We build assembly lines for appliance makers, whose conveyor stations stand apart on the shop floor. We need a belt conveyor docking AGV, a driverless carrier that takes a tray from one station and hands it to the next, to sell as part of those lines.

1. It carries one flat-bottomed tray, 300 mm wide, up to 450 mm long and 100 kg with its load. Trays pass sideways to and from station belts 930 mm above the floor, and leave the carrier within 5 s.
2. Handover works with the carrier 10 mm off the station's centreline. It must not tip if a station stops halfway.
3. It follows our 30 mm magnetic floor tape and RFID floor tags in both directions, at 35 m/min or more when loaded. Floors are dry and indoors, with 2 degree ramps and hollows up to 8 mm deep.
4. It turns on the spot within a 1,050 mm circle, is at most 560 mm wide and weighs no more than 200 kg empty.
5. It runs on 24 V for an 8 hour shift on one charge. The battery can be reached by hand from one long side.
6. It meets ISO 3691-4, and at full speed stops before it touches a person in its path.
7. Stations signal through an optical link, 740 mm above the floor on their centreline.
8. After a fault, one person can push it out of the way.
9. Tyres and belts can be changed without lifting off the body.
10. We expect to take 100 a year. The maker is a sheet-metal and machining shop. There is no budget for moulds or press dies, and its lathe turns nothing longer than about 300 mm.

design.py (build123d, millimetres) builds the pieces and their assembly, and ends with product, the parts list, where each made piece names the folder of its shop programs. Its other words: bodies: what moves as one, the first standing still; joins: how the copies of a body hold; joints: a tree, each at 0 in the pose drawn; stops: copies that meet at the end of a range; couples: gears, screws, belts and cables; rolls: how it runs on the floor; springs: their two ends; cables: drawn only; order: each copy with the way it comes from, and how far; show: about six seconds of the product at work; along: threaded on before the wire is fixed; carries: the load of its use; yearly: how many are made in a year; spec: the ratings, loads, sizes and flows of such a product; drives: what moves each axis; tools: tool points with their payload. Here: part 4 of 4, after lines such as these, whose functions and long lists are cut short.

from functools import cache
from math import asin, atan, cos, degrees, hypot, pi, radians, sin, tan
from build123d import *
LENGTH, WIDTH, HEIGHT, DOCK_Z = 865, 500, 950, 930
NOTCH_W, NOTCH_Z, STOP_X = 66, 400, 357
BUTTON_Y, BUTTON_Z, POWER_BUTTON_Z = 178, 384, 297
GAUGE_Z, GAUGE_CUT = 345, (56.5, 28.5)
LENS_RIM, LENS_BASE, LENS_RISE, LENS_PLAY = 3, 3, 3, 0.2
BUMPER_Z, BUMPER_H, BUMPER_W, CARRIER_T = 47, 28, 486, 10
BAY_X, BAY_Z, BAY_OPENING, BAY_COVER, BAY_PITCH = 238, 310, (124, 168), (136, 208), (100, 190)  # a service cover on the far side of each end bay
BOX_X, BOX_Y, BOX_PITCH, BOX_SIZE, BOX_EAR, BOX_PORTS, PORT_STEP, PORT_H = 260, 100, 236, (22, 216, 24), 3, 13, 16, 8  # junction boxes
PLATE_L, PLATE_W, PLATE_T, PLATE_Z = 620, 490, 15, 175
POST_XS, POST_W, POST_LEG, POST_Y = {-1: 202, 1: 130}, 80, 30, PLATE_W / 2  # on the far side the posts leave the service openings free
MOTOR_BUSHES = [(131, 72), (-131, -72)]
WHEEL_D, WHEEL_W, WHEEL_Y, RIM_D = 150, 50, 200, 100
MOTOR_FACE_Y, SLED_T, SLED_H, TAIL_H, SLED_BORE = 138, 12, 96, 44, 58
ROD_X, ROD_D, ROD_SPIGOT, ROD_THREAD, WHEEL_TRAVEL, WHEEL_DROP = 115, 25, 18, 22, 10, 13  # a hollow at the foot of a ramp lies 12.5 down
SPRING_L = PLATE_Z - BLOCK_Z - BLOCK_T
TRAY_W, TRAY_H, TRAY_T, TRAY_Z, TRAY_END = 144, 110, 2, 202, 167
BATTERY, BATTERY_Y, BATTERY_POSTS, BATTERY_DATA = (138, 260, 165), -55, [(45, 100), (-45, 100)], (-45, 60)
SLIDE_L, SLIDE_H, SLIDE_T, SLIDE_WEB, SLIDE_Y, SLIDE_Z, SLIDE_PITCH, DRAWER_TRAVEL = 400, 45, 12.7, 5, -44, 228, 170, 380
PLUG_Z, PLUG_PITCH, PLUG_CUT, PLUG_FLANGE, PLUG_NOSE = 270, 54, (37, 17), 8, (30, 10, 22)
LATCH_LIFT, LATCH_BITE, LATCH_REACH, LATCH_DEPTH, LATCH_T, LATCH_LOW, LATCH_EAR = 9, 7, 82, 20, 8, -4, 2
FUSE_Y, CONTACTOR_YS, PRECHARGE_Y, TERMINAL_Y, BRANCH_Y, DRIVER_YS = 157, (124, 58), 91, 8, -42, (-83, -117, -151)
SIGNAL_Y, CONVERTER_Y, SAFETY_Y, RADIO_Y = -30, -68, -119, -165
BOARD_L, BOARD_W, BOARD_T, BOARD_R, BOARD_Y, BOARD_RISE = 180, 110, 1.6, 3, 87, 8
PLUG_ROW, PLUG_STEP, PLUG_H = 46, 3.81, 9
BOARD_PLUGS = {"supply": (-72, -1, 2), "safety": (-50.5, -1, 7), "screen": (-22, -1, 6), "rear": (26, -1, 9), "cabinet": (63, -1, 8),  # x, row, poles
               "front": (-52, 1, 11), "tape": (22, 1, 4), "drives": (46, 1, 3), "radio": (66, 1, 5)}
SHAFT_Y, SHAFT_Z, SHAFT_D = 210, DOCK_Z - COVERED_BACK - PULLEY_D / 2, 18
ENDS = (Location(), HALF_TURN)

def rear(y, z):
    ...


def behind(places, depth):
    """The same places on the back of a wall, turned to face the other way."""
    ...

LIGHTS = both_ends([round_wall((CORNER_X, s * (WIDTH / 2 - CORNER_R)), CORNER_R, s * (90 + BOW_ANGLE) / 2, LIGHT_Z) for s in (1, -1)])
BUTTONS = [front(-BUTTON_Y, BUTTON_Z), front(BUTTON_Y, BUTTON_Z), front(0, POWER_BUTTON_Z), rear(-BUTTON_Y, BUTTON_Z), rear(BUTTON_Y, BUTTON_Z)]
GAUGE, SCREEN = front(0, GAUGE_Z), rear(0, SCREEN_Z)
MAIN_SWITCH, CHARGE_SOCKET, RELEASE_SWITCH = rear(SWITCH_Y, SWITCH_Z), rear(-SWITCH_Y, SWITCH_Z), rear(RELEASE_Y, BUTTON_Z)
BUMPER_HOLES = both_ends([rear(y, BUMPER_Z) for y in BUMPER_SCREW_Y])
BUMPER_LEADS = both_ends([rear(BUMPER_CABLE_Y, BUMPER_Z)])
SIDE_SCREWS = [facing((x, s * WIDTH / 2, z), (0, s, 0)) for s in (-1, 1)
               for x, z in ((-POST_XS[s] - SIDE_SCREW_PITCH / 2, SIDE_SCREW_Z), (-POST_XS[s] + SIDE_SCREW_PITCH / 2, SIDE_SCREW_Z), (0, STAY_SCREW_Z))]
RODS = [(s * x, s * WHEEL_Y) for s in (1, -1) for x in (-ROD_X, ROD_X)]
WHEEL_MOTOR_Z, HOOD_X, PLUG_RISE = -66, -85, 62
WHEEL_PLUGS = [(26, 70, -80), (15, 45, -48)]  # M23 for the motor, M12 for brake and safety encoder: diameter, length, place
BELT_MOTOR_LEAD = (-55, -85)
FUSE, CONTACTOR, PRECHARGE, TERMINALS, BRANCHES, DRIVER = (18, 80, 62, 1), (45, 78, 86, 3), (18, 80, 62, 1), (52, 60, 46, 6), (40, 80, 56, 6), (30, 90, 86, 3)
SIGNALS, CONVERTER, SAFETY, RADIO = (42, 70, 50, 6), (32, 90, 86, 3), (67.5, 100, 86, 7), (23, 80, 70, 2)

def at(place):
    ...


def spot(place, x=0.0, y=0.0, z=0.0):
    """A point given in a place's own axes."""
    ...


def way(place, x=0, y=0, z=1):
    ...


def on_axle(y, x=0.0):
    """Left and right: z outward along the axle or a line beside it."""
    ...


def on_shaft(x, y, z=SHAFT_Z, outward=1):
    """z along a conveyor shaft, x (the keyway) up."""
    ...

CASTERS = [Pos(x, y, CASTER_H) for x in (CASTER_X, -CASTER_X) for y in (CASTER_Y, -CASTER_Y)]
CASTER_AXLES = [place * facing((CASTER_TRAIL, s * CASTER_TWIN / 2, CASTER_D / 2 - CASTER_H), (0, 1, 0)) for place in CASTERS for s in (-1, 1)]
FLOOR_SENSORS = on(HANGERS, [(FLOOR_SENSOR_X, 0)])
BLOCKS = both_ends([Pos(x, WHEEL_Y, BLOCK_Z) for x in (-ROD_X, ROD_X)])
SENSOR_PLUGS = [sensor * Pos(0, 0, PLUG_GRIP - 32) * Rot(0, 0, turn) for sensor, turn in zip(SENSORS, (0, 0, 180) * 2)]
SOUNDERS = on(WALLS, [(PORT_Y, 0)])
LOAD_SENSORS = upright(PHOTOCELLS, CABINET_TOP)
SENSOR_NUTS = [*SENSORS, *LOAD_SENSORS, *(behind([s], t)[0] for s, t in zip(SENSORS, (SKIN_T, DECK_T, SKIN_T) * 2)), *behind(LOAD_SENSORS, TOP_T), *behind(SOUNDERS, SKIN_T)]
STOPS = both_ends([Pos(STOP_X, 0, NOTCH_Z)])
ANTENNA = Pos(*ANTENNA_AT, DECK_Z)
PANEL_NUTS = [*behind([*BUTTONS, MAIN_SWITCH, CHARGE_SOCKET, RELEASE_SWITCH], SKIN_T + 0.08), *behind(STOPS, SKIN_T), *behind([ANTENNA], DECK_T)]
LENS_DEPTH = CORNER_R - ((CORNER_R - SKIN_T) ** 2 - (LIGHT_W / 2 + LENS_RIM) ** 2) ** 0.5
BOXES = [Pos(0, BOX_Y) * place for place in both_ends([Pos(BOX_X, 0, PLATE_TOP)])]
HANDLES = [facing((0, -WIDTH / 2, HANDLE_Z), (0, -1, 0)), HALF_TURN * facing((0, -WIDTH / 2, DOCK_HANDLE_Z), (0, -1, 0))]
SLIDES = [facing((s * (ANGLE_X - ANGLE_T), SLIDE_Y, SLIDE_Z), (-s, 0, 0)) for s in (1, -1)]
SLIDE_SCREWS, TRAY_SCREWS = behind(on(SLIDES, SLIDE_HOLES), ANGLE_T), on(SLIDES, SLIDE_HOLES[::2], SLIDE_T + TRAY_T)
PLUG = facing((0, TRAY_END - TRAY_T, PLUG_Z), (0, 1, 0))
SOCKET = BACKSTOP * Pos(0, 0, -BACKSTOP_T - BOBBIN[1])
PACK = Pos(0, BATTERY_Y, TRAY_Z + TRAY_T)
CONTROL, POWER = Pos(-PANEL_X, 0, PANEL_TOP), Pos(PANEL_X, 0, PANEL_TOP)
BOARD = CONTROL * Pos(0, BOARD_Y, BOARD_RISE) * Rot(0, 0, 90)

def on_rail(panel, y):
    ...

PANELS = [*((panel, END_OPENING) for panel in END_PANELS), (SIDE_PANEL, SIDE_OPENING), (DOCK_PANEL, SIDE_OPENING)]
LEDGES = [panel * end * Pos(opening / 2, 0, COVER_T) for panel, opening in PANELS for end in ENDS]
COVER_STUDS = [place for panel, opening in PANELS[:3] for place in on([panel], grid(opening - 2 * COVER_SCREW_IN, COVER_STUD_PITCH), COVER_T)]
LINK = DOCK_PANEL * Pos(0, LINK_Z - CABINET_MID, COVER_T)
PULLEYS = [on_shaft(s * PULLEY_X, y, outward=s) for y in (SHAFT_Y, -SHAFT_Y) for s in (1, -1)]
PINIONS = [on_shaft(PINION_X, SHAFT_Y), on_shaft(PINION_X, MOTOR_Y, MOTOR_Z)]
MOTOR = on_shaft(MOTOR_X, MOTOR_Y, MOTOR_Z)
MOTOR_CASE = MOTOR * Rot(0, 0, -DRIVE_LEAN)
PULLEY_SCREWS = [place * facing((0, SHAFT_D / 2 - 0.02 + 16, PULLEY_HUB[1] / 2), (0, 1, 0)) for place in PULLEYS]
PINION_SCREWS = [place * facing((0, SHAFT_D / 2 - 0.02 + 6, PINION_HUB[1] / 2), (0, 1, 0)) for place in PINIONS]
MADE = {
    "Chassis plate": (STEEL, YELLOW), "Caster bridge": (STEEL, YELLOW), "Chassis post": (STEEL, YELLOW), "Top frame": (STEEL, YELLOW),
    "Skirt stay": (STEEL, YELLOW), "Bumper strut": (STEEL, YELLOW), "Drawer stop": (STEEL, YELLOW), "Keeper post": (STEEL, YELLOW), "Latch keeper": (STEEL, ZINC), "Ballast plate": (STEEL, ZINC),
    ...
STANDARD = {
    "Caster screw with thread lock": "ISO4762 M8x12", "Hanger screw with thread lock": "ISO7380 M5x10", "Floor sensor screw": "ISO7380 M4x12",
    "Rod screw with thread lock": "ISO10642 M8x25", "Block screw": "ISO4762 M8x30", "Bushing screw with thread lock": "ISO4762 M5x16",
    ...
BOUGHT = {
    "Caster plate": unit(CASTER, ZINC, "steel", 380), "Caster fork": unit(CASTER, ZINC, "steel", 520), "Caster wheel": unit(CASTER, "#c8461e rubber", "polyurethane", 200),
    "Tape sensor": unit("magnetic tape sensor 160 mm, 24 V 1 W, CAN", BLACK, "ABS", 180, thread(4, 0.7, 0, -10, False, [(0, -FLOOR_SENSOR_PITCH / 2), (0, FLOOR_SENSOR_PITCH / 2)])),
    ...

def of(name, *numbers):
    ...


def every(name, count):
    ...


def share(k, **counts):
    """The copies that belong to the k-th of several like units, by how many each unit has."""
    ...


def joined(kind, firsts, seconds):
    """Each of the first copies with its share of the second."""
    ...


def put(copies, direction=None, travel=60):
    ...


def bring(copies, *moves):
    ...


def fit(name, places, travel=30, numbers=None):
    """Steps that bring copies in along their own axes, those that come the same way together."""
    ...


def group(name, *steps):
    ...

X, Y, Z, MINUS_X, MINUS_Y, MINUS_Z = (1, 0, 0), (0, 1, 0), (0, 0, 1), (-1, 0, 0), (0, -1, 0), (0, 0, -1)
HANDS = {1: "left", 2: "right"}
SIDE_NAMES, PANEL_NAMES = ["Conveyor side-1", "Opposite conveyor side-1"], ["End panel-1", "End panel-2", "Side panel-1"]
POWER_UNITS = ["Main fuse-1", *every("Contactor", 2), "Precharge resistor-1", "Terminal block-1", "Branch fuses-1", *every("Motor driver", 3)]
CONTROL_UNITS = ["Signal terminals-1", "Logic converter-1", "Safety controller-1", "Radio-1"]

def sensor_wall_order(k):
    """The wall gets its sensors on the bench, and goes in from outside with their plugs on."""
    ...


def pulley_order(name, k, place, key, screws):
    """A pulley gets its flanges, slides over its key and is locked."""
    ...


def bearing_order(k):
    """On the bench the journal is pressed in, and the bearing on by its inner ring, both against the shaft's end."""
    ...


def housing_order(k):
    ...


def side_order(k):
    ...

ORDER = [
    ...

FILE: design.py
    # battery bay and electrics
    *[step for k, slide in enumerate(SLIDES, 1) for step in (
        group(f"slide {k}", put(f"Slide bracket-{k}"), put(share(k, Slide_channel=1, Slide_rail=1), way(slide), 40), put(share(k, Slide_screw_with_thread_lock=3), way(slide, 0, 0, -1), 15)),
        put(f"@slide {k}", Z, 30))],
    put(every("Slide bracket washer", 6), Z, 15), put(every("Slide bracket screw with thread lock", 6), Z, 25),
    put(every("Drawer buffer", 2), MINUS_Y, 20), put(every("Buffer screw with thread lock", 2), Y, 15),
    put(every("Socket mount", 2), Y, 15), put("Battery socket-1", Y, 30), put(every("Socket screw with thread lock", 2), Y, 15), put(every("Panel pillar", 12), Z, 20),
    group("control panel", put("Control panel-1"), put(of("Clinch nut", 1, 2), MINUS_Z, 10), put(every("Board standoff", 6), MINUS_Z, 20),
          put("Short DIN rail-1", Z), put(of("Unit screw with nylon patch", 1, 2), Z, 15)),
    group("power panel", put("Power panel-1"), put(of("Clinch nut", 3, 4), MINUS_Z, 10), put("DIN rail-1", Z), put(of("Unit screw with nylon patch", 3, 4), Z, 15)),
    bring(["@control panel"], (0, 0, 20), (-260, 0, 0)), bring(["@power panel"], (0, 0, 20), (260, 0, 0)), put(every("Panel screw with thread lock", 12), Z, 20),
    put("Controller board-1", Z, 170), put(every("Board screw with thread lock", 6), Z, 15), put(POWER_UNITS + CONTROL_UNITS, Z, 170),
    put(every("Junction box", 2), Z, 40), *[bring(share(k, Box_screw_with_thread_lock=2), (0, 0, 20), (s * 100, 0, 0)) for k, s in ((1, 1), (2, -1))],
    # the shell is welded and coated, fitted out, and lowered over the chassis
    group("shell", put("Skin-1"), put(of("Recess shelf", 2, 4), Z, 20), put(every("Sensor wall lug", 4), MINUS_Z, 20), put(of("Recess shelf", 1, 3), MINUS_Z, 20),
          put("Deck-1", Z, 20), put("Stop pocket-1", MINUS_X), put("Stop pocket-2", X), put(every("Cover clinch nut", 8), MINUS_Y, 10),
          *[bring([f"Stop pocket floor-{k}"], (0, 0, -10), (s * 100, 0, 0)) for k, s in ((1, -1), (2, 1))],
          *fit("Push button", BUTTONS, 40), *fit("Main switch", [MAIN_SWITCH], 50), *fit("Charging socket", [CHARGE_SOCKET], 40),
          *fit("Brake release switch", [RELEASE_SWITCH], 50), put("Antenna-1", Z, 30),
          *[put(share(k, Emergency_stop_button=1, Emergency_stop_mushroom=1), Z, 80) for k in (1, 2)],
          *fit("Panel nut", PANEL_NUTS, 45, range(1, 9)), *[bring([f"Panel nut-{k}"], (0, 0, -drop), (s * 100, 0, 0)) for k, drop, s in ((9, 45, -1), (10, 45, 1), (11, 24, -1))],
          put(["Battery gauge-1", "Gauge glass-1"], MINUS_X, 40), put(["Touch screen-1", "Screen glass-1"], X, 40),
          *fit("Light lens", behind(LIGHTS, 0), 15), *fit("LED strip", behind(LIGHTS, 0), 15),
          put("Bumper carrier-1", X), put("Bumper carrier-2", MINUS_X), *fit("Bumper screw with thread lock", behind(BUMPER_HOLES, 0), 15), put("Safety edge-1", X), put("Safety edge-2", MINUS_X)),
    put("@shell", Z, 420), put(every("Deck screw", 6), Z, 15), put(of("Skin shim", 2, 4), MINUS_Z, 100),
    bring(["Skin shim-1"], (170, 0, 0), (0, 0, 100), (0, 100, 0), (0, 0, 60)), bring(["Skin shim-3"], (POST_XS[1] - BAY_X, 0, 0), (0, 60, 0)), *fit("Skin screw with thread lock", SIDE_SCREWS, 15),
    # the shell's leads are plugged into the junction boxes through the service openings
    *sensor_wall_order(1), *sensor_wall_order(2), put(every("Service cover", 2), Y, 20), put(every("Cover screw with nylon patch", 8), Y, 15),
    {"put": ["Rub strip-1"], "in_place": "wound"},  # stuck on from the roll, once round
    group("strap", put("Battery strap-1"), put(every("Battery pad", 2), MINUS_Z, 20)),
    group("drawer", put("Battery tray-1"), put("Hatch-1", MINUS_Y), put(every("Strap stud", 2), MINUS_Z, 20),
          put("Pull handle-1", MINUS_Y, 30), put(["Drawer latch-1", "Drawer latch bolt-1"], Y, 40), put(share(1, Handle_screw=4), MINUS_Y, 20), bring(share(1, Handle_nut=4), (0, 40, 0), (0, 0, 160)),
          put("Battery plug-1", MINUS_Y, 40), put(every("Plug screw", 2), Y, 15), put("Battery-1", Z, 120), put("@strap", Z, 180), put(every("Strap nut", 2), Z, 20)),
    put("@drawer", MINUS_Y, 450),
    *[bring([f"Tray screw with thread lock-{k}"], [15 * v for v in way(p)], (0, 0, 165), (0, -p.position.Y, 0), (0, 0, 60)) for k, p in enumerate(TRAY_SCREWS, 1)],
    # the keeper is set to the latch last
    bring(["Latch keeper-1"], (-10, 0, 0), (0, 40, 0), (-110, 0, 0), (0, 280, 0), (90, 0, 0), (0, 0, 140)),
    bring(every("Keeper screw with thread lock", 2), (0, 90, 0), (0, 0, 70)),
    put("Lid-1", Z), put(every("Lid screw", 6), Z, 15),
    # the cabinet's frame is welded and coated, then takes the conveyor
    group("cabinet", put("Cabinet side rail-1"), put(of("Cabinet cross rail", 1, 2), MINUS_Y), put("Cabinet side rail-2", MINUS_Y), put(every("Cabinet upright", 4), Z),
          put(of("Cabinet side rail", 3, 4), Z), put(of("Cabinet cross rail", 3, 4), Z), put("Cabinet top-1", Z), put(of("Foot tab", 1, 2), X), put(of("Foot tab", 3, 4), MINUS_X),
          *fit("Panel ledge", behind(LEDGES, 0), 30),
          put(every("Load photocell", 2), Z, 50), *fit("Sensor nut", SENSOR_NUTS, 40, [7, 8, 15, 16]),
          *side_order(2), *housing_order(3), *housing_order(4),
          group("conveyor motor", put("Motor bracket-1"), put(["Conveyor gearmotor-1", "Conveyor gearmotor output-1"], MINUS_X),
                put(every("Motor washer", 4), X, 10), put(every("Motor screw with thread lock", 4), X, 30), *pulley_order("Drive pulley", 2, PINIONS[1], 6, PINION_SCREWS)),
          put("@conveyor motor", MINUS_Z, 420), put(every("Bracket screw with thread lock", 4), MINUS_Z, 420),
          group("drive shaft", put("Drive shaft-1"), *pulley_order("Drive pulley", 1, PINIONS[0], 5, PINION_SCREWS),
                *[step for k in (1, 2) for step in pulley_order("Belt pulley", k, PULLEYS[k - 1], k, PULLEY_SCREWS)], *bearing_order(1), *bearing_order(3)), put("@drive shaft", X),
          group("idler shaft", put("Idler shaft-1"), *[step for k in (3, 4) for step in pulley_order("Belt pulley", k, PULLEYS[k - 1], k, PULLEY_SCREWS)], *bearing_order(2), *bearing_order(4)),
          put("@idler shaft", X),
          # the belts go on with the drive shaft slid in and the motor slid up; the draw screws and then the jack screw tension them, to 100 and 300 N a span
          {"put": ["Drive belt-1", *every("Carrying belt", 2)], "in_place": "threaded"},  # endless belts, slipped over the open ends of the shafts
          *side_order(1), *housing_order(1), *housing_order(2), put(every("Draw screw with thread lock", 2), Y, 25), put("Jack screw with thread lock-1", Z, 50),
          put(every("Guide", 2), Z), put(every("Guide screw", 10), Z, 15),
          *[step for k, (name, (place, _)) in enumerate(zip(PANEL_NAMES, PANELS), 1) for step in (
              group(f"panel {k}", put(name), put(share(k, Cabinet_panel_stud=4), way(place), 20)), put(f"@panel {k}", way(place, 0, 0, -1), 40))],
          *[bring([f"Cabinet panel nut-{k}"], [15 * v for v in way(p)], (-p.position.X / 6, -p.position.Y / 6, 0), (0, 0, -400)) for k, p in enumerate(COVER_STUDS, 1)]),
    put("@cabinet", Z), put(every("Tab screw", 4), Z, 25),
    # the cabinet's cables are plugged in through the last opening
    group("dock panel", put("Dock panel-1"), put(every("Dock panel pin", 2), MINUS_Y, 30), put("Docking link-1", MINUS_Y), put(every("Link screw", 2), Y, 15),
          put("Pull handle-2", Y, 30), put(share(2, Handle_screw=4), Y, 20), put(share(2, Handle_nut=4), MINUS_Y, 15)),
    put("@dock panel", Y, 40), put(every("Dock panel screw with thread lock", 4), Y, 15),
]

BODIES = {
    "frame": ["Chassis plate-1"],
    **{f"{hand} carrier": share(k, Wheel_carrier=1, Bushing_block=2, Block_screw=4, Linear_bushing=1, Follower_bushing=1, Bushing_screw_with_thread_lock=8, Bearing_hub=1, Hub_screw=4,
                                Wheel_bearing_outer_ring=2, Bearing_spacer=1, Hub_circlip=1, Wheel_gearmotor=1, Gearbox_screw=4) for k, hand in HANDS.items()},
    **{f"{hand} wheel": share(k, Axle=1, Wheel_bearing_inner_ring=2, Inner_spacer=1, Axle_circlip=1, Gearbox_key=1, Wheel_key=1, Wheel_hub=1, Tyre=1, Wheel_cap=1, Axle_screw_with_thread_lock=1,
                              Wheel_gearmotor_output=1) for k, hand in HANDS.items()},
    **{f"caster fork {k}": [f"Caster fork-{k}"] for k in range(1, 5)},
    **{f"caster wheel {k}": [f"Caster wheel-{k}"] for k in range(1, 9)},
    "motor shaft": ["Conveyor gearmotor output-1", "Pulley key-6", *share(2, Drive_pulley=1, Drive_pulley_flange=2, Drive_pulley_set_screw_with_thread_lock=1)],
    "drive shaft": ["Drive shaft-1", "Pulley key-5", *of("Shaft journal", 1, 3), *of("Shaft bearing inner ring", 1, 3),
                    *share(1, Pulley_key=2, Belt_pulley=2, Belt_pulley_flange=4, Belt_pulley_set_screw_with_thread_lock=2,
                           Drive_pulley=1, Drive_pulley_flange=2, Drive_pulley_set_screw_with_thread_lock=1)],
    "idler shaft": ["Idler shaft-1", *of("Shaft journal", 2, 4), *of("Shaft bearing inner ring", 2, 4),
                    *share(2, Pulley_key=2, Belt_pulley=2, Belt_pulley_flange=4, Belt_pulley_set_screw_with_thread_lock=2)],
    "drawer": share(1, Battery_tray=1, Hatch=1, Battery=1, Battery_pad=2, Battery_strap=1, Strap_stud=2, Strap_nut=2, Battery_plug=1, Plug_screw=2,
                    Pull_handle=1, Handle_screw=4, Handle_nut=4, Drawer_latch=1, Slide_rail=2, Tray_screw_with_thread_lock=4),
    "latch bolt": ["Drawer latch bolt-1"],
}

JOINS = [
    # MIG fillet welds on chassis and cabinet; TIG stitch welds on shell and drawer, ground flush outside; the studs are stud-welded
    *joined("weld", every("Caster bridge", 2) + every("Skirt stay", 2) + every("Chassis post", 4) + every("Bumper strut", 4) + ["Drawer stop-1", "Keeper post-1"], ["Chassis plate-1"]),
    *joined("weld", [*every("Chassis post", 4), "Keeper post-1"], ["Top frame-1"]), *joined("weld", every("Bumper strut", 4), every("Caster bridge", 2)),
    *joined("weld", ["Deck-1", *every("Recess shelf", 4)], ["Skin-1"]), *joined("weld", every("Stop pocket", 2), ["Deck-1"]),
    *joined("weld", every("Stop pocket floor", 2), every("Stop pocket", 2)), *joined("weld", every("Stop pocket floor", 2), ["Skin-1"]),
    *[join for shelves in ((1, 3), (2, 4)) for join in joined("weld", every("Sensor wall lug", 4), of("Recess shelf", *shelves))], ["Hatch-1", "Battery tray-1", "weld"],
    *[[f"Cabinet side rail-{a}", f"Cabinet cross rail-{b}", "weld"] for level in ((1, 2), (3, 4)) for a in level for b in level],
    *[[f"Cabinet upright-{k}", f"Cabinet cross rail-{(k + 1) // 2 + level}", "weld"] for k in range(1, 5) for level in (0, 2)],
    *joined("weld", of("Cabinet side rail", 3, 4) + of("Cabinet cross rail", 3, 4), ["Cabinet top-1"]), *joined("weld", every("Foot tab", 4), of("Cabinet cross rail", 1, 2)),
    *joined("weld", every("Panel ledge", 8), of("Cabinet upright", 4, 3, 2, 1, 3, 2, 1, 4)),
    *joined("weld", every("Cabinet panel stud", 12), PANEL_NAMES), *joined("weld", every("Dock panel pin", 2), ["Dock panel-1"]),
    *joined("press", every("Tyre", 2), every("Wheel hub", 2)),
    # the turning inner rings are pressed on k6 journals; the standing outer rings slide into H7 bores, between lips and circlips
    *joined("press", every("Wheel bearing inner ring", 4), every("Axle", 2)),
    *joined("press", every("Shaft bearing inner ring", 4), every("Shaft journal", 4)), *joined("press", of("Shaft journal", 1, 3, 2, 4), ["Drive shaft-1", "Idler shaft-1"]),
    *joined("snap", every("Hub circlip", 2), every("Bearing hub", 2)), *joined("snap", every("Axle circlip", 2), every("Axle", 2)),
    *joined("press", every("Belt pulley flange", 8), every("Belt pulley", 4)), *joined("press", every("Drive pulley flange", 4), every("Drive pulley", 2)),
    *joined("press", every("Buffer ring", 8), every("Guide rod", 4) * 2),
    *joined("weld", every("Support stud", 6), SIDE_NAMES), *joined("press", every("Strap stud", 2), ["Battery tray-1"]),
    *joined("press", every("Board standoff", 6), ["Control panel-1"]), *joined("press", every("Cable grommet", 2), ["Chassis plate-1"]),
    *joined("snap", ["Battery gauge-1", "Touch screen-1"], ["Skin-1"]),
    *joined("snap", POWER_UNITS, ["DIN rail-1"]), *joined("snap", CONTROL_UNITS, ["Short DIN rail-1"]),
    # elastic adhesive or their own adhesive tape; the two glasses come bonded in their bought units
    *joined("glue", [*every("Light lens", 4), "Rub strip-1"], ["Skin-1"]), *joined("glue", every("LED strip", 4), every("Light lens", 4)),
    *joined("glue", every("Safety edge", 2), every("Bumper carrier", 2)), *joined("glue", ["Gauge glass-1", "Screen glass-1"], ["Battery gauge-1", "Touch screen-1"]),
    *joined("glue", every("Battery pad", 2), ["Battery strap-1"]),
    *joined("press", every("Clinch nut", 4), ["Control panel-1", "Power panel-1"]), *joined("press", every("Cover clinch nut", 8), ["Skin-1"]),
]


def hinge(name, base, moves, place, axis, **more):
    return {"name": name, "type": "hinge", "on": base, "moves": moves, "at": at(place), "axis": axis, **more}


JOINTS = [
    # the wheels are guided straight up and down, so that driving and braking don't change their load
    *[{"name": f"{hand} suspension", "type": "slide", "on": "frame", "moves": f"{hand} carrier", "at": at(BLOCKS[2 * k - 2]), "axis": Z, "range": [-WHEEL_DROP, WHEEL_TRAVEL]} for k, hand in HANDS.items()],
    *[hinge(f"{hand} wheel", f"{hand} carrier", f"{hand} wheel", on_axle(WHEEL_Y)[k - 1], Y) for k, hand in HANDS.items()],
    *[hinge(f"caster swivel {k}", "frame", f"caster fork {k}", CASTERS[k - 1] * Pos(0, 0, -15), Z) for k in range(1, 5)],
    *[hinge(f"caster wheel {k}", f"caster fork {(k + 1) // 2}", f"caster wheel {k}", CASTER_AXLES[k - 1], Y) for k in range(1, 9)],
    hinge("conveyor", "frame", "motor shaft", MOTOR, X), hinge("drive shaft", "frame", "drive shaft", on_shaft(0, SHAFT_Y), X),
    hinge("idler shaft", "frame", "idler shaft", on_shaft(0, -SHAFT_Y), X),
    {"name": "battery drawer", "type": "slide", "on": "frame", "moves": "drawer", "at": [0, 0, TRAY_Z], "axis": MINUS_Y, "range": [0, DRAWER_TRAVEL],
     "after": {"drawer latch": LATCH_LIFT}, "holds_by": ["Drawer latch bolt-1", "Latch keeper-1"]},
    {"name": "drawer latch", "type": "slide", "on": "drawer", "moves": "latch bolt", "at": spot(HANDLES[0], 0, 0, -LATCH_DEPTH), "axis": Z, "range": [0, LATCH_LIFT], "holds_by": "hand"},
]


def lead(d, finish, *points, first="frame", rest="frame"):
    """A cable along straight runs through the points, each corner rounded to four diameters where there is room."""
    points = [Vector(p) for p in points]
    ways, runs = [(b - a).normalized() for a, b in zip(points, points[1:])], [(b - a).length for a, b in zip(points, points[1:])]
    through = [(points[0], ways[0])]
    for k in range(1, len(points) - 1):
        r = min(4 * d * tan(radians(ways[k - 1].get_angle(ways[k])) / 2), runs[k - 1] / (1 if k == 1 else 2), runs[k] / (1 if k == len(points) - 2 else 2))
        through += [(points[k] - ways[k - 1] * r, ways[k - 1]), (points[k] + ways[k] * r, ways[k])]
    through = [a for a, b in zip(through, [*through[1:], (points[-1], None)]) if (a[0] - b[0]).length > 1] + [(points[-1], ways[-1])]
    return {"d": d, "finish": finish, "through": [[rest if k else first, [round(v, 2) for v in p], [round(v, 3) for v in w]] for k, (p, w) in enumerate(through)]}


def level(point, z):
    return (point[0], point[1], z)


def rise(terminal, z):
    """Up from a terminal to the height of a cable run."""
    return [terminal, level(terminal, z)]


def fall(terminal, z):
    return rise(terminal, z)[::-1]


def inward(place, depth, reach, z=None, side=0.0):
    """Out of the back of a part in the shell, and then up or down to the height of a run."""
    turn = spot(place, side, 0, -depth - reach)
    return [spot(place, side, 0, -depth), turn, *([level(turn, z)] if z else [])]


def across(lane, z):
    """From the rear bay to the front bay, tied to the back of the drawer stop."""
    return [(CROSS_X, CROSS_Y + 6 * lane, z), (-CROSS_X, CROSS_Y + 6 * lane, z)]


def pin(plug, pole):
    x, row, poles = BOARD_PLUGS[plug]
    return spot(BOARD, x + (pole - (poles + 1) / 2) * PLUG_STEP, row * PLUG_ROW, BOARD_T + PLUG_H)


def terminals(panel, y, size):
    """Where the terminals of a rail unit lie, by row and pole."""
    width, length, height, ways = size
    return lambda row, pole=1: spot(on_rail(panel, y), row * (length - 16) / 2, (pole - (ways + 1) / 2) * width / ways, height - 18)


def wire(d, finish, start, end, z, lane=None):
    """From terminal to terminal at one height; in a lane it crosses from the rear bay to the front."""
    return lead(d, finish, *rise(start, z), *([] if lane is None else across(lane, z)), *fall(end, z))


def port(k, number):
    return spot(BOXES[k], 0, (number - (BOX_PORTS + 1) / 2) * PORT_STEP, BOX_SIZE[2] + PORT_H)


def shell_leads(k, end):
    """Everything in one end of the shell goes to its junction box; the sensors' leads are long enough to draw their wall out."""
    low, high = BOX_RUNS
    keys = [end * rear(-BUTTON_Y, BUTTON_Z), end * rear(BUTTON_Y, BUTTON_Z), *BUTTONS[2:2 + k]]
    stop = [spot(STOPS[k], x, y, z) for x, y, z in ((0, 0, -36), (0, 0, -48), (-60, -20, -48), (-60, -20, high - NOTCH_Z))]
    left, middle, right = SENSOR_PLUGS[3 * k:3 * k + 3]
    angled = [[spot(plug, 28, 0, -17), *rise(spot(plug, 42, 0, -17), low)] for plug in (left, right)]
    straight = [*(spot(middle, x, 0, z) for x, z in ((0, -42), (0, -60), (70, -60))), *rise(spot(middle, 70, 0, -12), low)]
    runs = [*((3, DARK, inward(p, LENS_DEPTH + LENS_BASE + 4, 40, high), n) for p, n in zip(LIGHTS[2 * k:], (13, 1))),
            *((3.5, SIGNAL, inward(p, 32, 20, high + 5), n) for p, n in zip(keys, (2, 12, 8))),
            *((3.5, SAFE, points, n) for points, n in zip((angled[0], straight, angled[1]), (3, 7, 11))),
            (3, DARK, inward(SOUNDERS[k], 30, 12, low + 5), 9), (3.5, SAFE, inward(BUMPER_LEADS[k], -CARRIER_T, 50, low + 10), 10), (3.5, SAFE, stop, 6)]
    return [lead(d, finish, *points, *fall(port(k, n), points[-1][2])) for d, finish, points, n in runs]


def from_wheel(k, plug, z):
    """From a plug on the motor, free for the wheel's travel, up through the grommet and round the panel's edge."""
    (_, length, place), (x, y), s = WHEEL_PLUGS[plug], MOTOR_BUSHES[k], 1 - 2 * k
    start, y = spot(on_axle(MOTOR_FACE_Y)[k], HOOD_X + length, -PLUG_RISE, place), y + s * (9 * plug - 4)
    return [start, (start[0] + s * 30, *start[1:]), (x, y, start[2]), (x, y, 226), (x + s * 70, y, 226), (x + s * 70, y, z)]


def from_cabinet(start, corner, z):
    """Along an end wall of the cabinet, and down through a corner of the lid's opening."""
    run = start[2] - 45
    return [*rise(start, run), (corner[0], start[1], run), (*corner, run), (*corner, z)]


def from_floor(sensor, reach, z):
    """Out of a floor sensor's socket, and up past the end of the chassis plate."""
    start, turn = spot(sensor, 0, reach, -10), spot(sensor, 0, 104, -10)
    return [start, turn, *rise(((PLATE_L / 2 + 5) * (1 if turn[0] > 0 else -1), *turn[1:]), z)]


RED, DARK, SIGNAL, MOTOR_LEAD, BUS, SAFE = "red rubber", "black rubber", "grey rubber", "orange rubber", "purple rubber", "yellow rubber"
CROSS_X, CROSS_Y, BOX_RUNS = 105, 186, (242, 262)
fuse, precharge, bus, branch = (terminals(POWER, y, size) for y, size in ((FUSE_Y, FUSE), (PRECHARGE_Y, PRECHARGE), (TERMINAL_Y, TERMINALS), (BRANCH_Y, BRANCHES)))
first_contactor, second_contactor = (terminals(POWER, y, CONTACTOR) for y in CONTACTOR_YS)
drivers = [terminals(POWER, y, DRIVER) for y in DRIVER_YS]
signals, converter, safety, radio = (terminals(CONTROL, y, size) for y, size in ((SIGNAL_Y, SIGNALS), (CONVERTER_Y, CONVERTER), (SAFETY_Y, SAFETY), (RADIO_Y, RADIO)))
PACK_LEADS = [[*rise(spot(PACK, x, y, BATTERY[2] + 6), z), (x, turn, z), (x / 5 * side, turn, PLUG_Z), spot(PLUG, x / 5 * side, 0, -14)]
              for (x, y), z, turn, side in zip((*BATTERY_POSTS, BATTERY_DATA), (399, 399, 407), (128, 128, 137), (1, 1, 0))]
BELT_MOTOR_SOCKET = MOTOR_CASE * Pos(BELT_MOTOR_LEAD[0], 0, BELT_MOTOR_LEAD[1])
LINK_LOOP = [spot(LINK, x, y, 12) for x, y in ((0, -30), (0, -55), (-80, -55), (-80, -240), (-125, -240), (-125, -40))]  # long enough to set the panel down

# The electrics
# Battery rail: LiFePO4 pack, 24 V, 40 A at most, through the drawer's connector, the 40 A fuse and the main switch to the terminal block.
#   The charging socket (29.2 V, 15 A) joins behind that fuse, through a branch fuse of 20 A.
#   The gauge hangs on this rail by a 1 A fuse; gauge and board read charge and temperature from the pack by CAN, through the connector's signal poles.
# Motor rail: 24 V, 25 A rated, 40 A peak, on 6 mm2 wire, through two contactors in series. The first closes half a second before the second,
#   and charges the drivers through the resistor. Three drivers of 15 A (30 A peak) each have a branch fuse of 20 A, 2.5 mm2 and one hybrid cable to their motor.
# Logic rail: 24 V, 4 A, through a branch fuse of 5 A and the converter to the safety controller, the drivers' logic and the controller board, which makes its own 5 V and 3.3 V.
# Terminal block: poles 1 and 2 are 0 V, 3 and 4 the motor rail, 5 and 6 the battery rail. Branch fuses: 1 to 3 drivers, 4 logic, 5 gauge, 6 charger.
# Stop circuit: stop buttons, safety edges and the stop fields of the six ultrasonic sensors go to the safety controller on two channels. It alone feeds the wheel brakes.
#   Protective stop, by a field: it takes the torque off the drivers and cuts the brakes' current, and the contactors stay in. Two seconds after the field is clear
#   it lets go and sets CLEAR, and the board sounds the horn and drives on by itself.
#   Emergency stop, by a button or an edge: it also drops both contactors, reads their mirror contacts and takes SAFE away. The drivers keep their logic supply and position.
#   Only the right-hand button at each end resets this; held down, it lets the vehicle creep away from a pressed edge.
#   The tyres' grip of 0.6 x 690 N limits braking to 1.4 m/s2 loaded, and to 1.0 down a slope of 2 degrees.
#   For docking the board asks to mute the fields by putting 24 V on CREEP, so a broken or earthed wire leaves them on. The controller then holds 0.07 m/s
#   by the wheels' safety encoders: 5 to trip the edge + 0.2 s x 0.07 + 2 to brake = 21 mm, within the edge's 25.
# Charging: the plug opens the socket's contact before its poles meet; the safety controller then keeps the torque off all drivers, and tells the board by PLUGGED.
# Brake release: the key switch is only a two-channel input. While the key is held over, the safety controller takes the torque off and lifts the brakes, and the gears run backward.
#   A stop button, an edge, more than 0.3 m/s, the main switch or letting go puts them on again. With a flat pack it works from the charger.
# Each end of the shell has a junction box, which shares out 24 V and 0 V, with one plugged trunk to the safety controller and one to the board ("front", "rear").
#   So each board plug takes one cable. "drives" is CAN without a supply, "screen" and "radio" are RS-232; no two have the same poles or coding keys.
# Each cable is drawn to one pole of its plug, and the small plugs and the ties are left out
CABLES = [
    # battery rail
    *[lead(d, finish, *points, first="drawer", rest="drawer") for d, finish, points in zip((6, 6, 3.5), (RED, DARK, BUS), PACK_LEADS)],
    lead(6, RED, *inward(SOCKET, 12, 22, side=9), *rise((60, 225, PLUG_Z), 345), *fall(fuse(-1), 345)),
    lead(6, DARK, *inward(SOCKET, 12, 32, side=-9), *rise((78, 235, PLUG_Z), 335), (84, 165, 335), (84, 15, 335), *fall(bus(-1, 1), 335)),
    lead(3.5, BUS, *inward(SOCKET, 12, 14), *rise((-78, 217, PLUG_Z), 335), (-86, 165, 335), *fall(signals(1, 6), 335)),
    lead(6, RED, *inward(MAIN_SWITCH, 40, 26, 340, 3.5), *fall(fuse(1), 340)),
    lead(6, RED, *inward(MAIN_SWITCH, 40, 26, 332, -3.5), (210, 25, 332), *fall(bus(1, 6), 332)),
    lead(4, RED, *inward(CHARGE_SOCKET, 30, 30, 346, 3), *fall(branch(1, 6), 346)),
    lead(4, DARK, *inward(CHARGE_SOCKET, 30, 30, 340, -3), *fall(bus(1, 1), 340)),
    wire(4, RED, fuse(1), branch(-1, 6), 366), wire(4, RED, bus(-1, 5), branch(1, 4), 338),
    wire(3, RED, branch(-1, 5), signals(1, 1), 362, 2),
    lead(3.5, BUS, *inward(GAUGE, 26, 40), *fall(signals(-1, 1), GAUGE_Z)),
    # motor rail
    wire(6, RED, bus(-1, 6), first_contactor(-1, 2), 376), wire(6, RED, first_contactor(1, 2), second_contactor(1, 2), 364),
    wire(6, RED, second_contactor(-1, 2), bus(1, 4), 372), wire(6, RED, bus(1, 3), branch(1, 2), 332),
    *[wire(3, RED, second_contactor(row, 2), precharge(row), 352) for row in (-1, 1)],
    *[wire(4, finish, start, driver(-1, pole), 352 + 6 * k) for k, driver in enumerate(drivers) for finish, start, pole in ((RED, branch(-1, 3 - k), 3), (DARK, bus(-1, 2), 2))],
    lead(8, MOTOR_LEAD, *from_wheel(0, 0, 372), *fall(drivers[0](1, 3), 372), first="left carrier"),
    lead(8, MOTOR_LEAD, *from_wheel(1, 0, 372), *across(4, 372)[::-1], (200, 100, 381), *fall(drivers[1](1, 3), 381), first="right carrier"),
    lead(7, MOTOR_LEAD, spot(BELT_MOTOR_SOCKET), *from_cabinet(spot(BELT_MOTOR_SOCKET, -30), (drivers[2](1, 3)[:2]), drivers[2](1, 3)[2])),
    # logic rail
    wire(3, RED, branch(-1, 4), converter(1, 3), 362, 0), wire(3, DARK, bus(1, 2), converter(1, 2), 362, 1),
    wire(4, DARK, converter(-1, 1), safety(-1, 5), 356), wire(4, DARK, converter(-1, 3), pin("supply", 1), 366),
    wire(3.5, DARK, drivers[0](1, 2), converter(-1, 2), 369, 0), *[wire(3.5, DARK, a(1, 2), b(1, 2), 364) for a, b in zip(drivers, drivers[1:])],
    # stop circuit
    wire(3.5, SAFE, first_contactor(-1, 3), safety(1, 7), 380, 0), wire(3.5, SAFE, second_contactor(-1, 3), safety(1, 6), 380, 1),
    wire(3.5, SAFE, drivers[0](-1, 1), safety(1, 5), 384, 2), *[wire(3.5, SAFE, a(-1, 1), b(-1, 1), 372) for a, b in zip(drivers, drivers[1:])],
    lead(5, SAFE, *from_wheel(0, 1, 367), *across(3, 367), *fall(safety(1, 4), 367), first="left carrier"),
    lead(5, SAFE, *from_wheel(1, 1, 367), *fall(safety(-1, 4), 367), first="right carrier"),
    lead(3.5, SAFE, *inward(RELEASE_SWITCH, 40, 36, 410), *across(0, 410), *fall(safety(1, 3), 410)),
    lead(3.5, SAFE, *inward(CHARGE_SOCKET, 30, 45, 407), *across(3, 407), *fall(safety(1, 2), 407)),
    lead(7, SAFE, *rise(port(0, 4), 402), *across(2, 402), *fall(safety(1, 1), 402)), lead(7, SAFE, *rise(port(1, 4), 380), *fall(safety(-1, 2), 380)),
    wire(5, SAFE, safety(-1, 7), pin("safety", 4), 374),
    # signals
    *[cable for k, end in enumerate(ENDS) for cable in shell_leads(k, end)],
    lead(7, SIGNAL, *rise(port(0, 5), 394), *across(1, 394), *fall(pin("rear", 5), 394)), lead(7, SIGNAL, *rise(port(1, 5), 320), *fall(pin("front", 6), 320)),
    wire(4, BUS, drivers[0](1, 1), pin("drives", 2), 388, 0), *[wire(4, BUS, a(1, 1), b(1, 1), 356) for a, b in zip(drivers, drivers[1:])],
    lead(3.5, BUS, *from_floor(FLOOR_SENSORS[1], 90, 330), *fall(signals(-1, 3), 330)),
    lead(3.5, BUS, *from_floor(FLOOR_SENSORS[0], 90, 376), *across(0, 376), *fall(signals(1, 2), 376)),
    lead(3.5, BUS, *from_floor(FLOOR_SENSORS[2], 55, 376), *across(2, 376), *fall(signals(1, 3), 376)),
    wire(4, BUS, signals(-1, 4), pin("tape", 3), 335), wire(4, SIGNAL, signals(1, 5), pin("cabinet", 3), 328),
    *[lead(3.5, SIGNAL, *from_cabinet(spot(p, 0, 0, -32), (-172, y), 385), *fall(signals(-1, 5 + k), 385)) for k, (p, y) in enumerate(zip(LOAD_SENSORS, (-165, 165)))],
    lead(3.5, SIGNAL, *LINK_LOOP, *fall((-166, 165, 390), LINK_LOOP[-1][2]), *fall(signals(1, 4), 390)),
    lead(4, SIGNAL, *inward(SCREEN, 34, 30, 398), *across(4, 398), *fall(pin("screen", 3), 398)),
    wire(4, SIGNAL, radio(-1, 2), pin("radio", 3), 392),
    lead(3, DARK, *rise(spot(ANTENNA, 0, 0, -24), 392), *across(3, 392), *fall(radio(1, 1), 392)),
]

product = {
    "name": "Twin-belt conveyor docking AGV",
    "yearly": 100,
    "pieces": {**{name: {"folder": name.lower().replace(" ", "_"), "material": material, "finish": finish} for name, (material, finish) in MADE.items()},
               **{name: {"bought": standard} for name, standard in STANDARD.items()}, **BOUGHT},
    "bodies": BODIES,
    "joins": JOINS,
    "joints": JOINTS,
    "stops": [*[{"joint": f"{hand} suspension", "at": travel, "between": [f"Linear bushing-{k}", f"Buffer ring-{2 * k - 1 + lower}"]}
                for k, hand in HANDS.items() for travel, lower in ((WHEEL_TRAVEL, 0), (-WHEEL_DROP, 4))],
              *[{"joint": "drawer latch", "at": lift, "between": ["Drawer latch bolt-1", "Drawer latch-1"]} for lift in (0, LATCH_LIFT)],
              {"joint": "battery drawer", "at": 0, "between": ["Battery tray-1", "Drawer buffer-1"]},
              {"joint": "battery drawer", "at": DRAWER_TRAVEL, "between": ["Slide rail-1", "Slide channel-1"]}],
    "springs": [{"copy": f"Suspension spring-{k}", "from": ["frame", [x, y, PLATE_Z]], "to": [f"{HANDS[(k + 1) // 2]} carrier", [x, y, PLATE_Z - SPRING_L]]} for k, (x, y) in enumerate(RODS, 1)],
    "couples": [{"follows": "drive shaft", "drive": "conveyor", "between": ["Drive pulley-1", "Drive pulley-2"], "belt": "Drive belt-1"},
                {"follows": "idler shaft", "drive": "drive shaft", "between": ["Belt pulley-3", "Belt pulley-1"], "belt": "Carrying belt-1"},
                {"follows": "idler shaft", "drive": "drive shaft", "between": ["Belt pulley-4", "Belt pulley-2"], "belt": "Carrying belt-2"}],
    "rolls": {"along": MINUS_X, "wheels": [*[[f"{hand} wheel", f"Tyre-{k}"] for k, hand in HANDS.items()], *[[f"caster wheel {k}", f"Caster wheel-{k}"] for k in range(1, 9)]]},
    "drives": [*[{"joint": f"{hand} wheel", "by": share(k, Wheel_gearmotor=1, Wheel_gearmotor_output=1), "rated": 15, "peak": 30, "speed": 510, "brake": True} for k, hand in HANDS.items()],
               {"joint": "conveyor", "by": ["Conveyor gearmotor-1", "Conveyor gearmotor output-1"], "rated": 12, "peak": 12, "speed": 240, "brake": True}],  # its driver holds the 15 N m motor to 12, so that the belts pull less on the carrier
    "tools": [{"on": "Belt support-1", "at": [0, 0, DOCK_Z], "payload_kg": 100}],
    "carries": [{"on": every("Belt support", 2), "newtons": 1000}],  # through the wear strips, which lie on them all along
    "cables": CABLES,
    "order": ORDER,
    "show": [{"move": {"roll": 600}, "seconds": 1.2}, {"light": True, "seconds": 0.3}, {"move": {"conveyor": 400}, "seconds": 1.7, "steady": True},
             {"move": {"roll": 1200}, "seconds": 1.2}, {"move": {"conveyor": 0}, "seconds": 1.7, "steady": True}],
    "spec": {"size": [LENGTH, WIDTH, HEIGHT], "grams": 200000, "volts": 24, "watts": 85, "run_hours": 8},  # watts: the mean draw over a shift, estimated
}
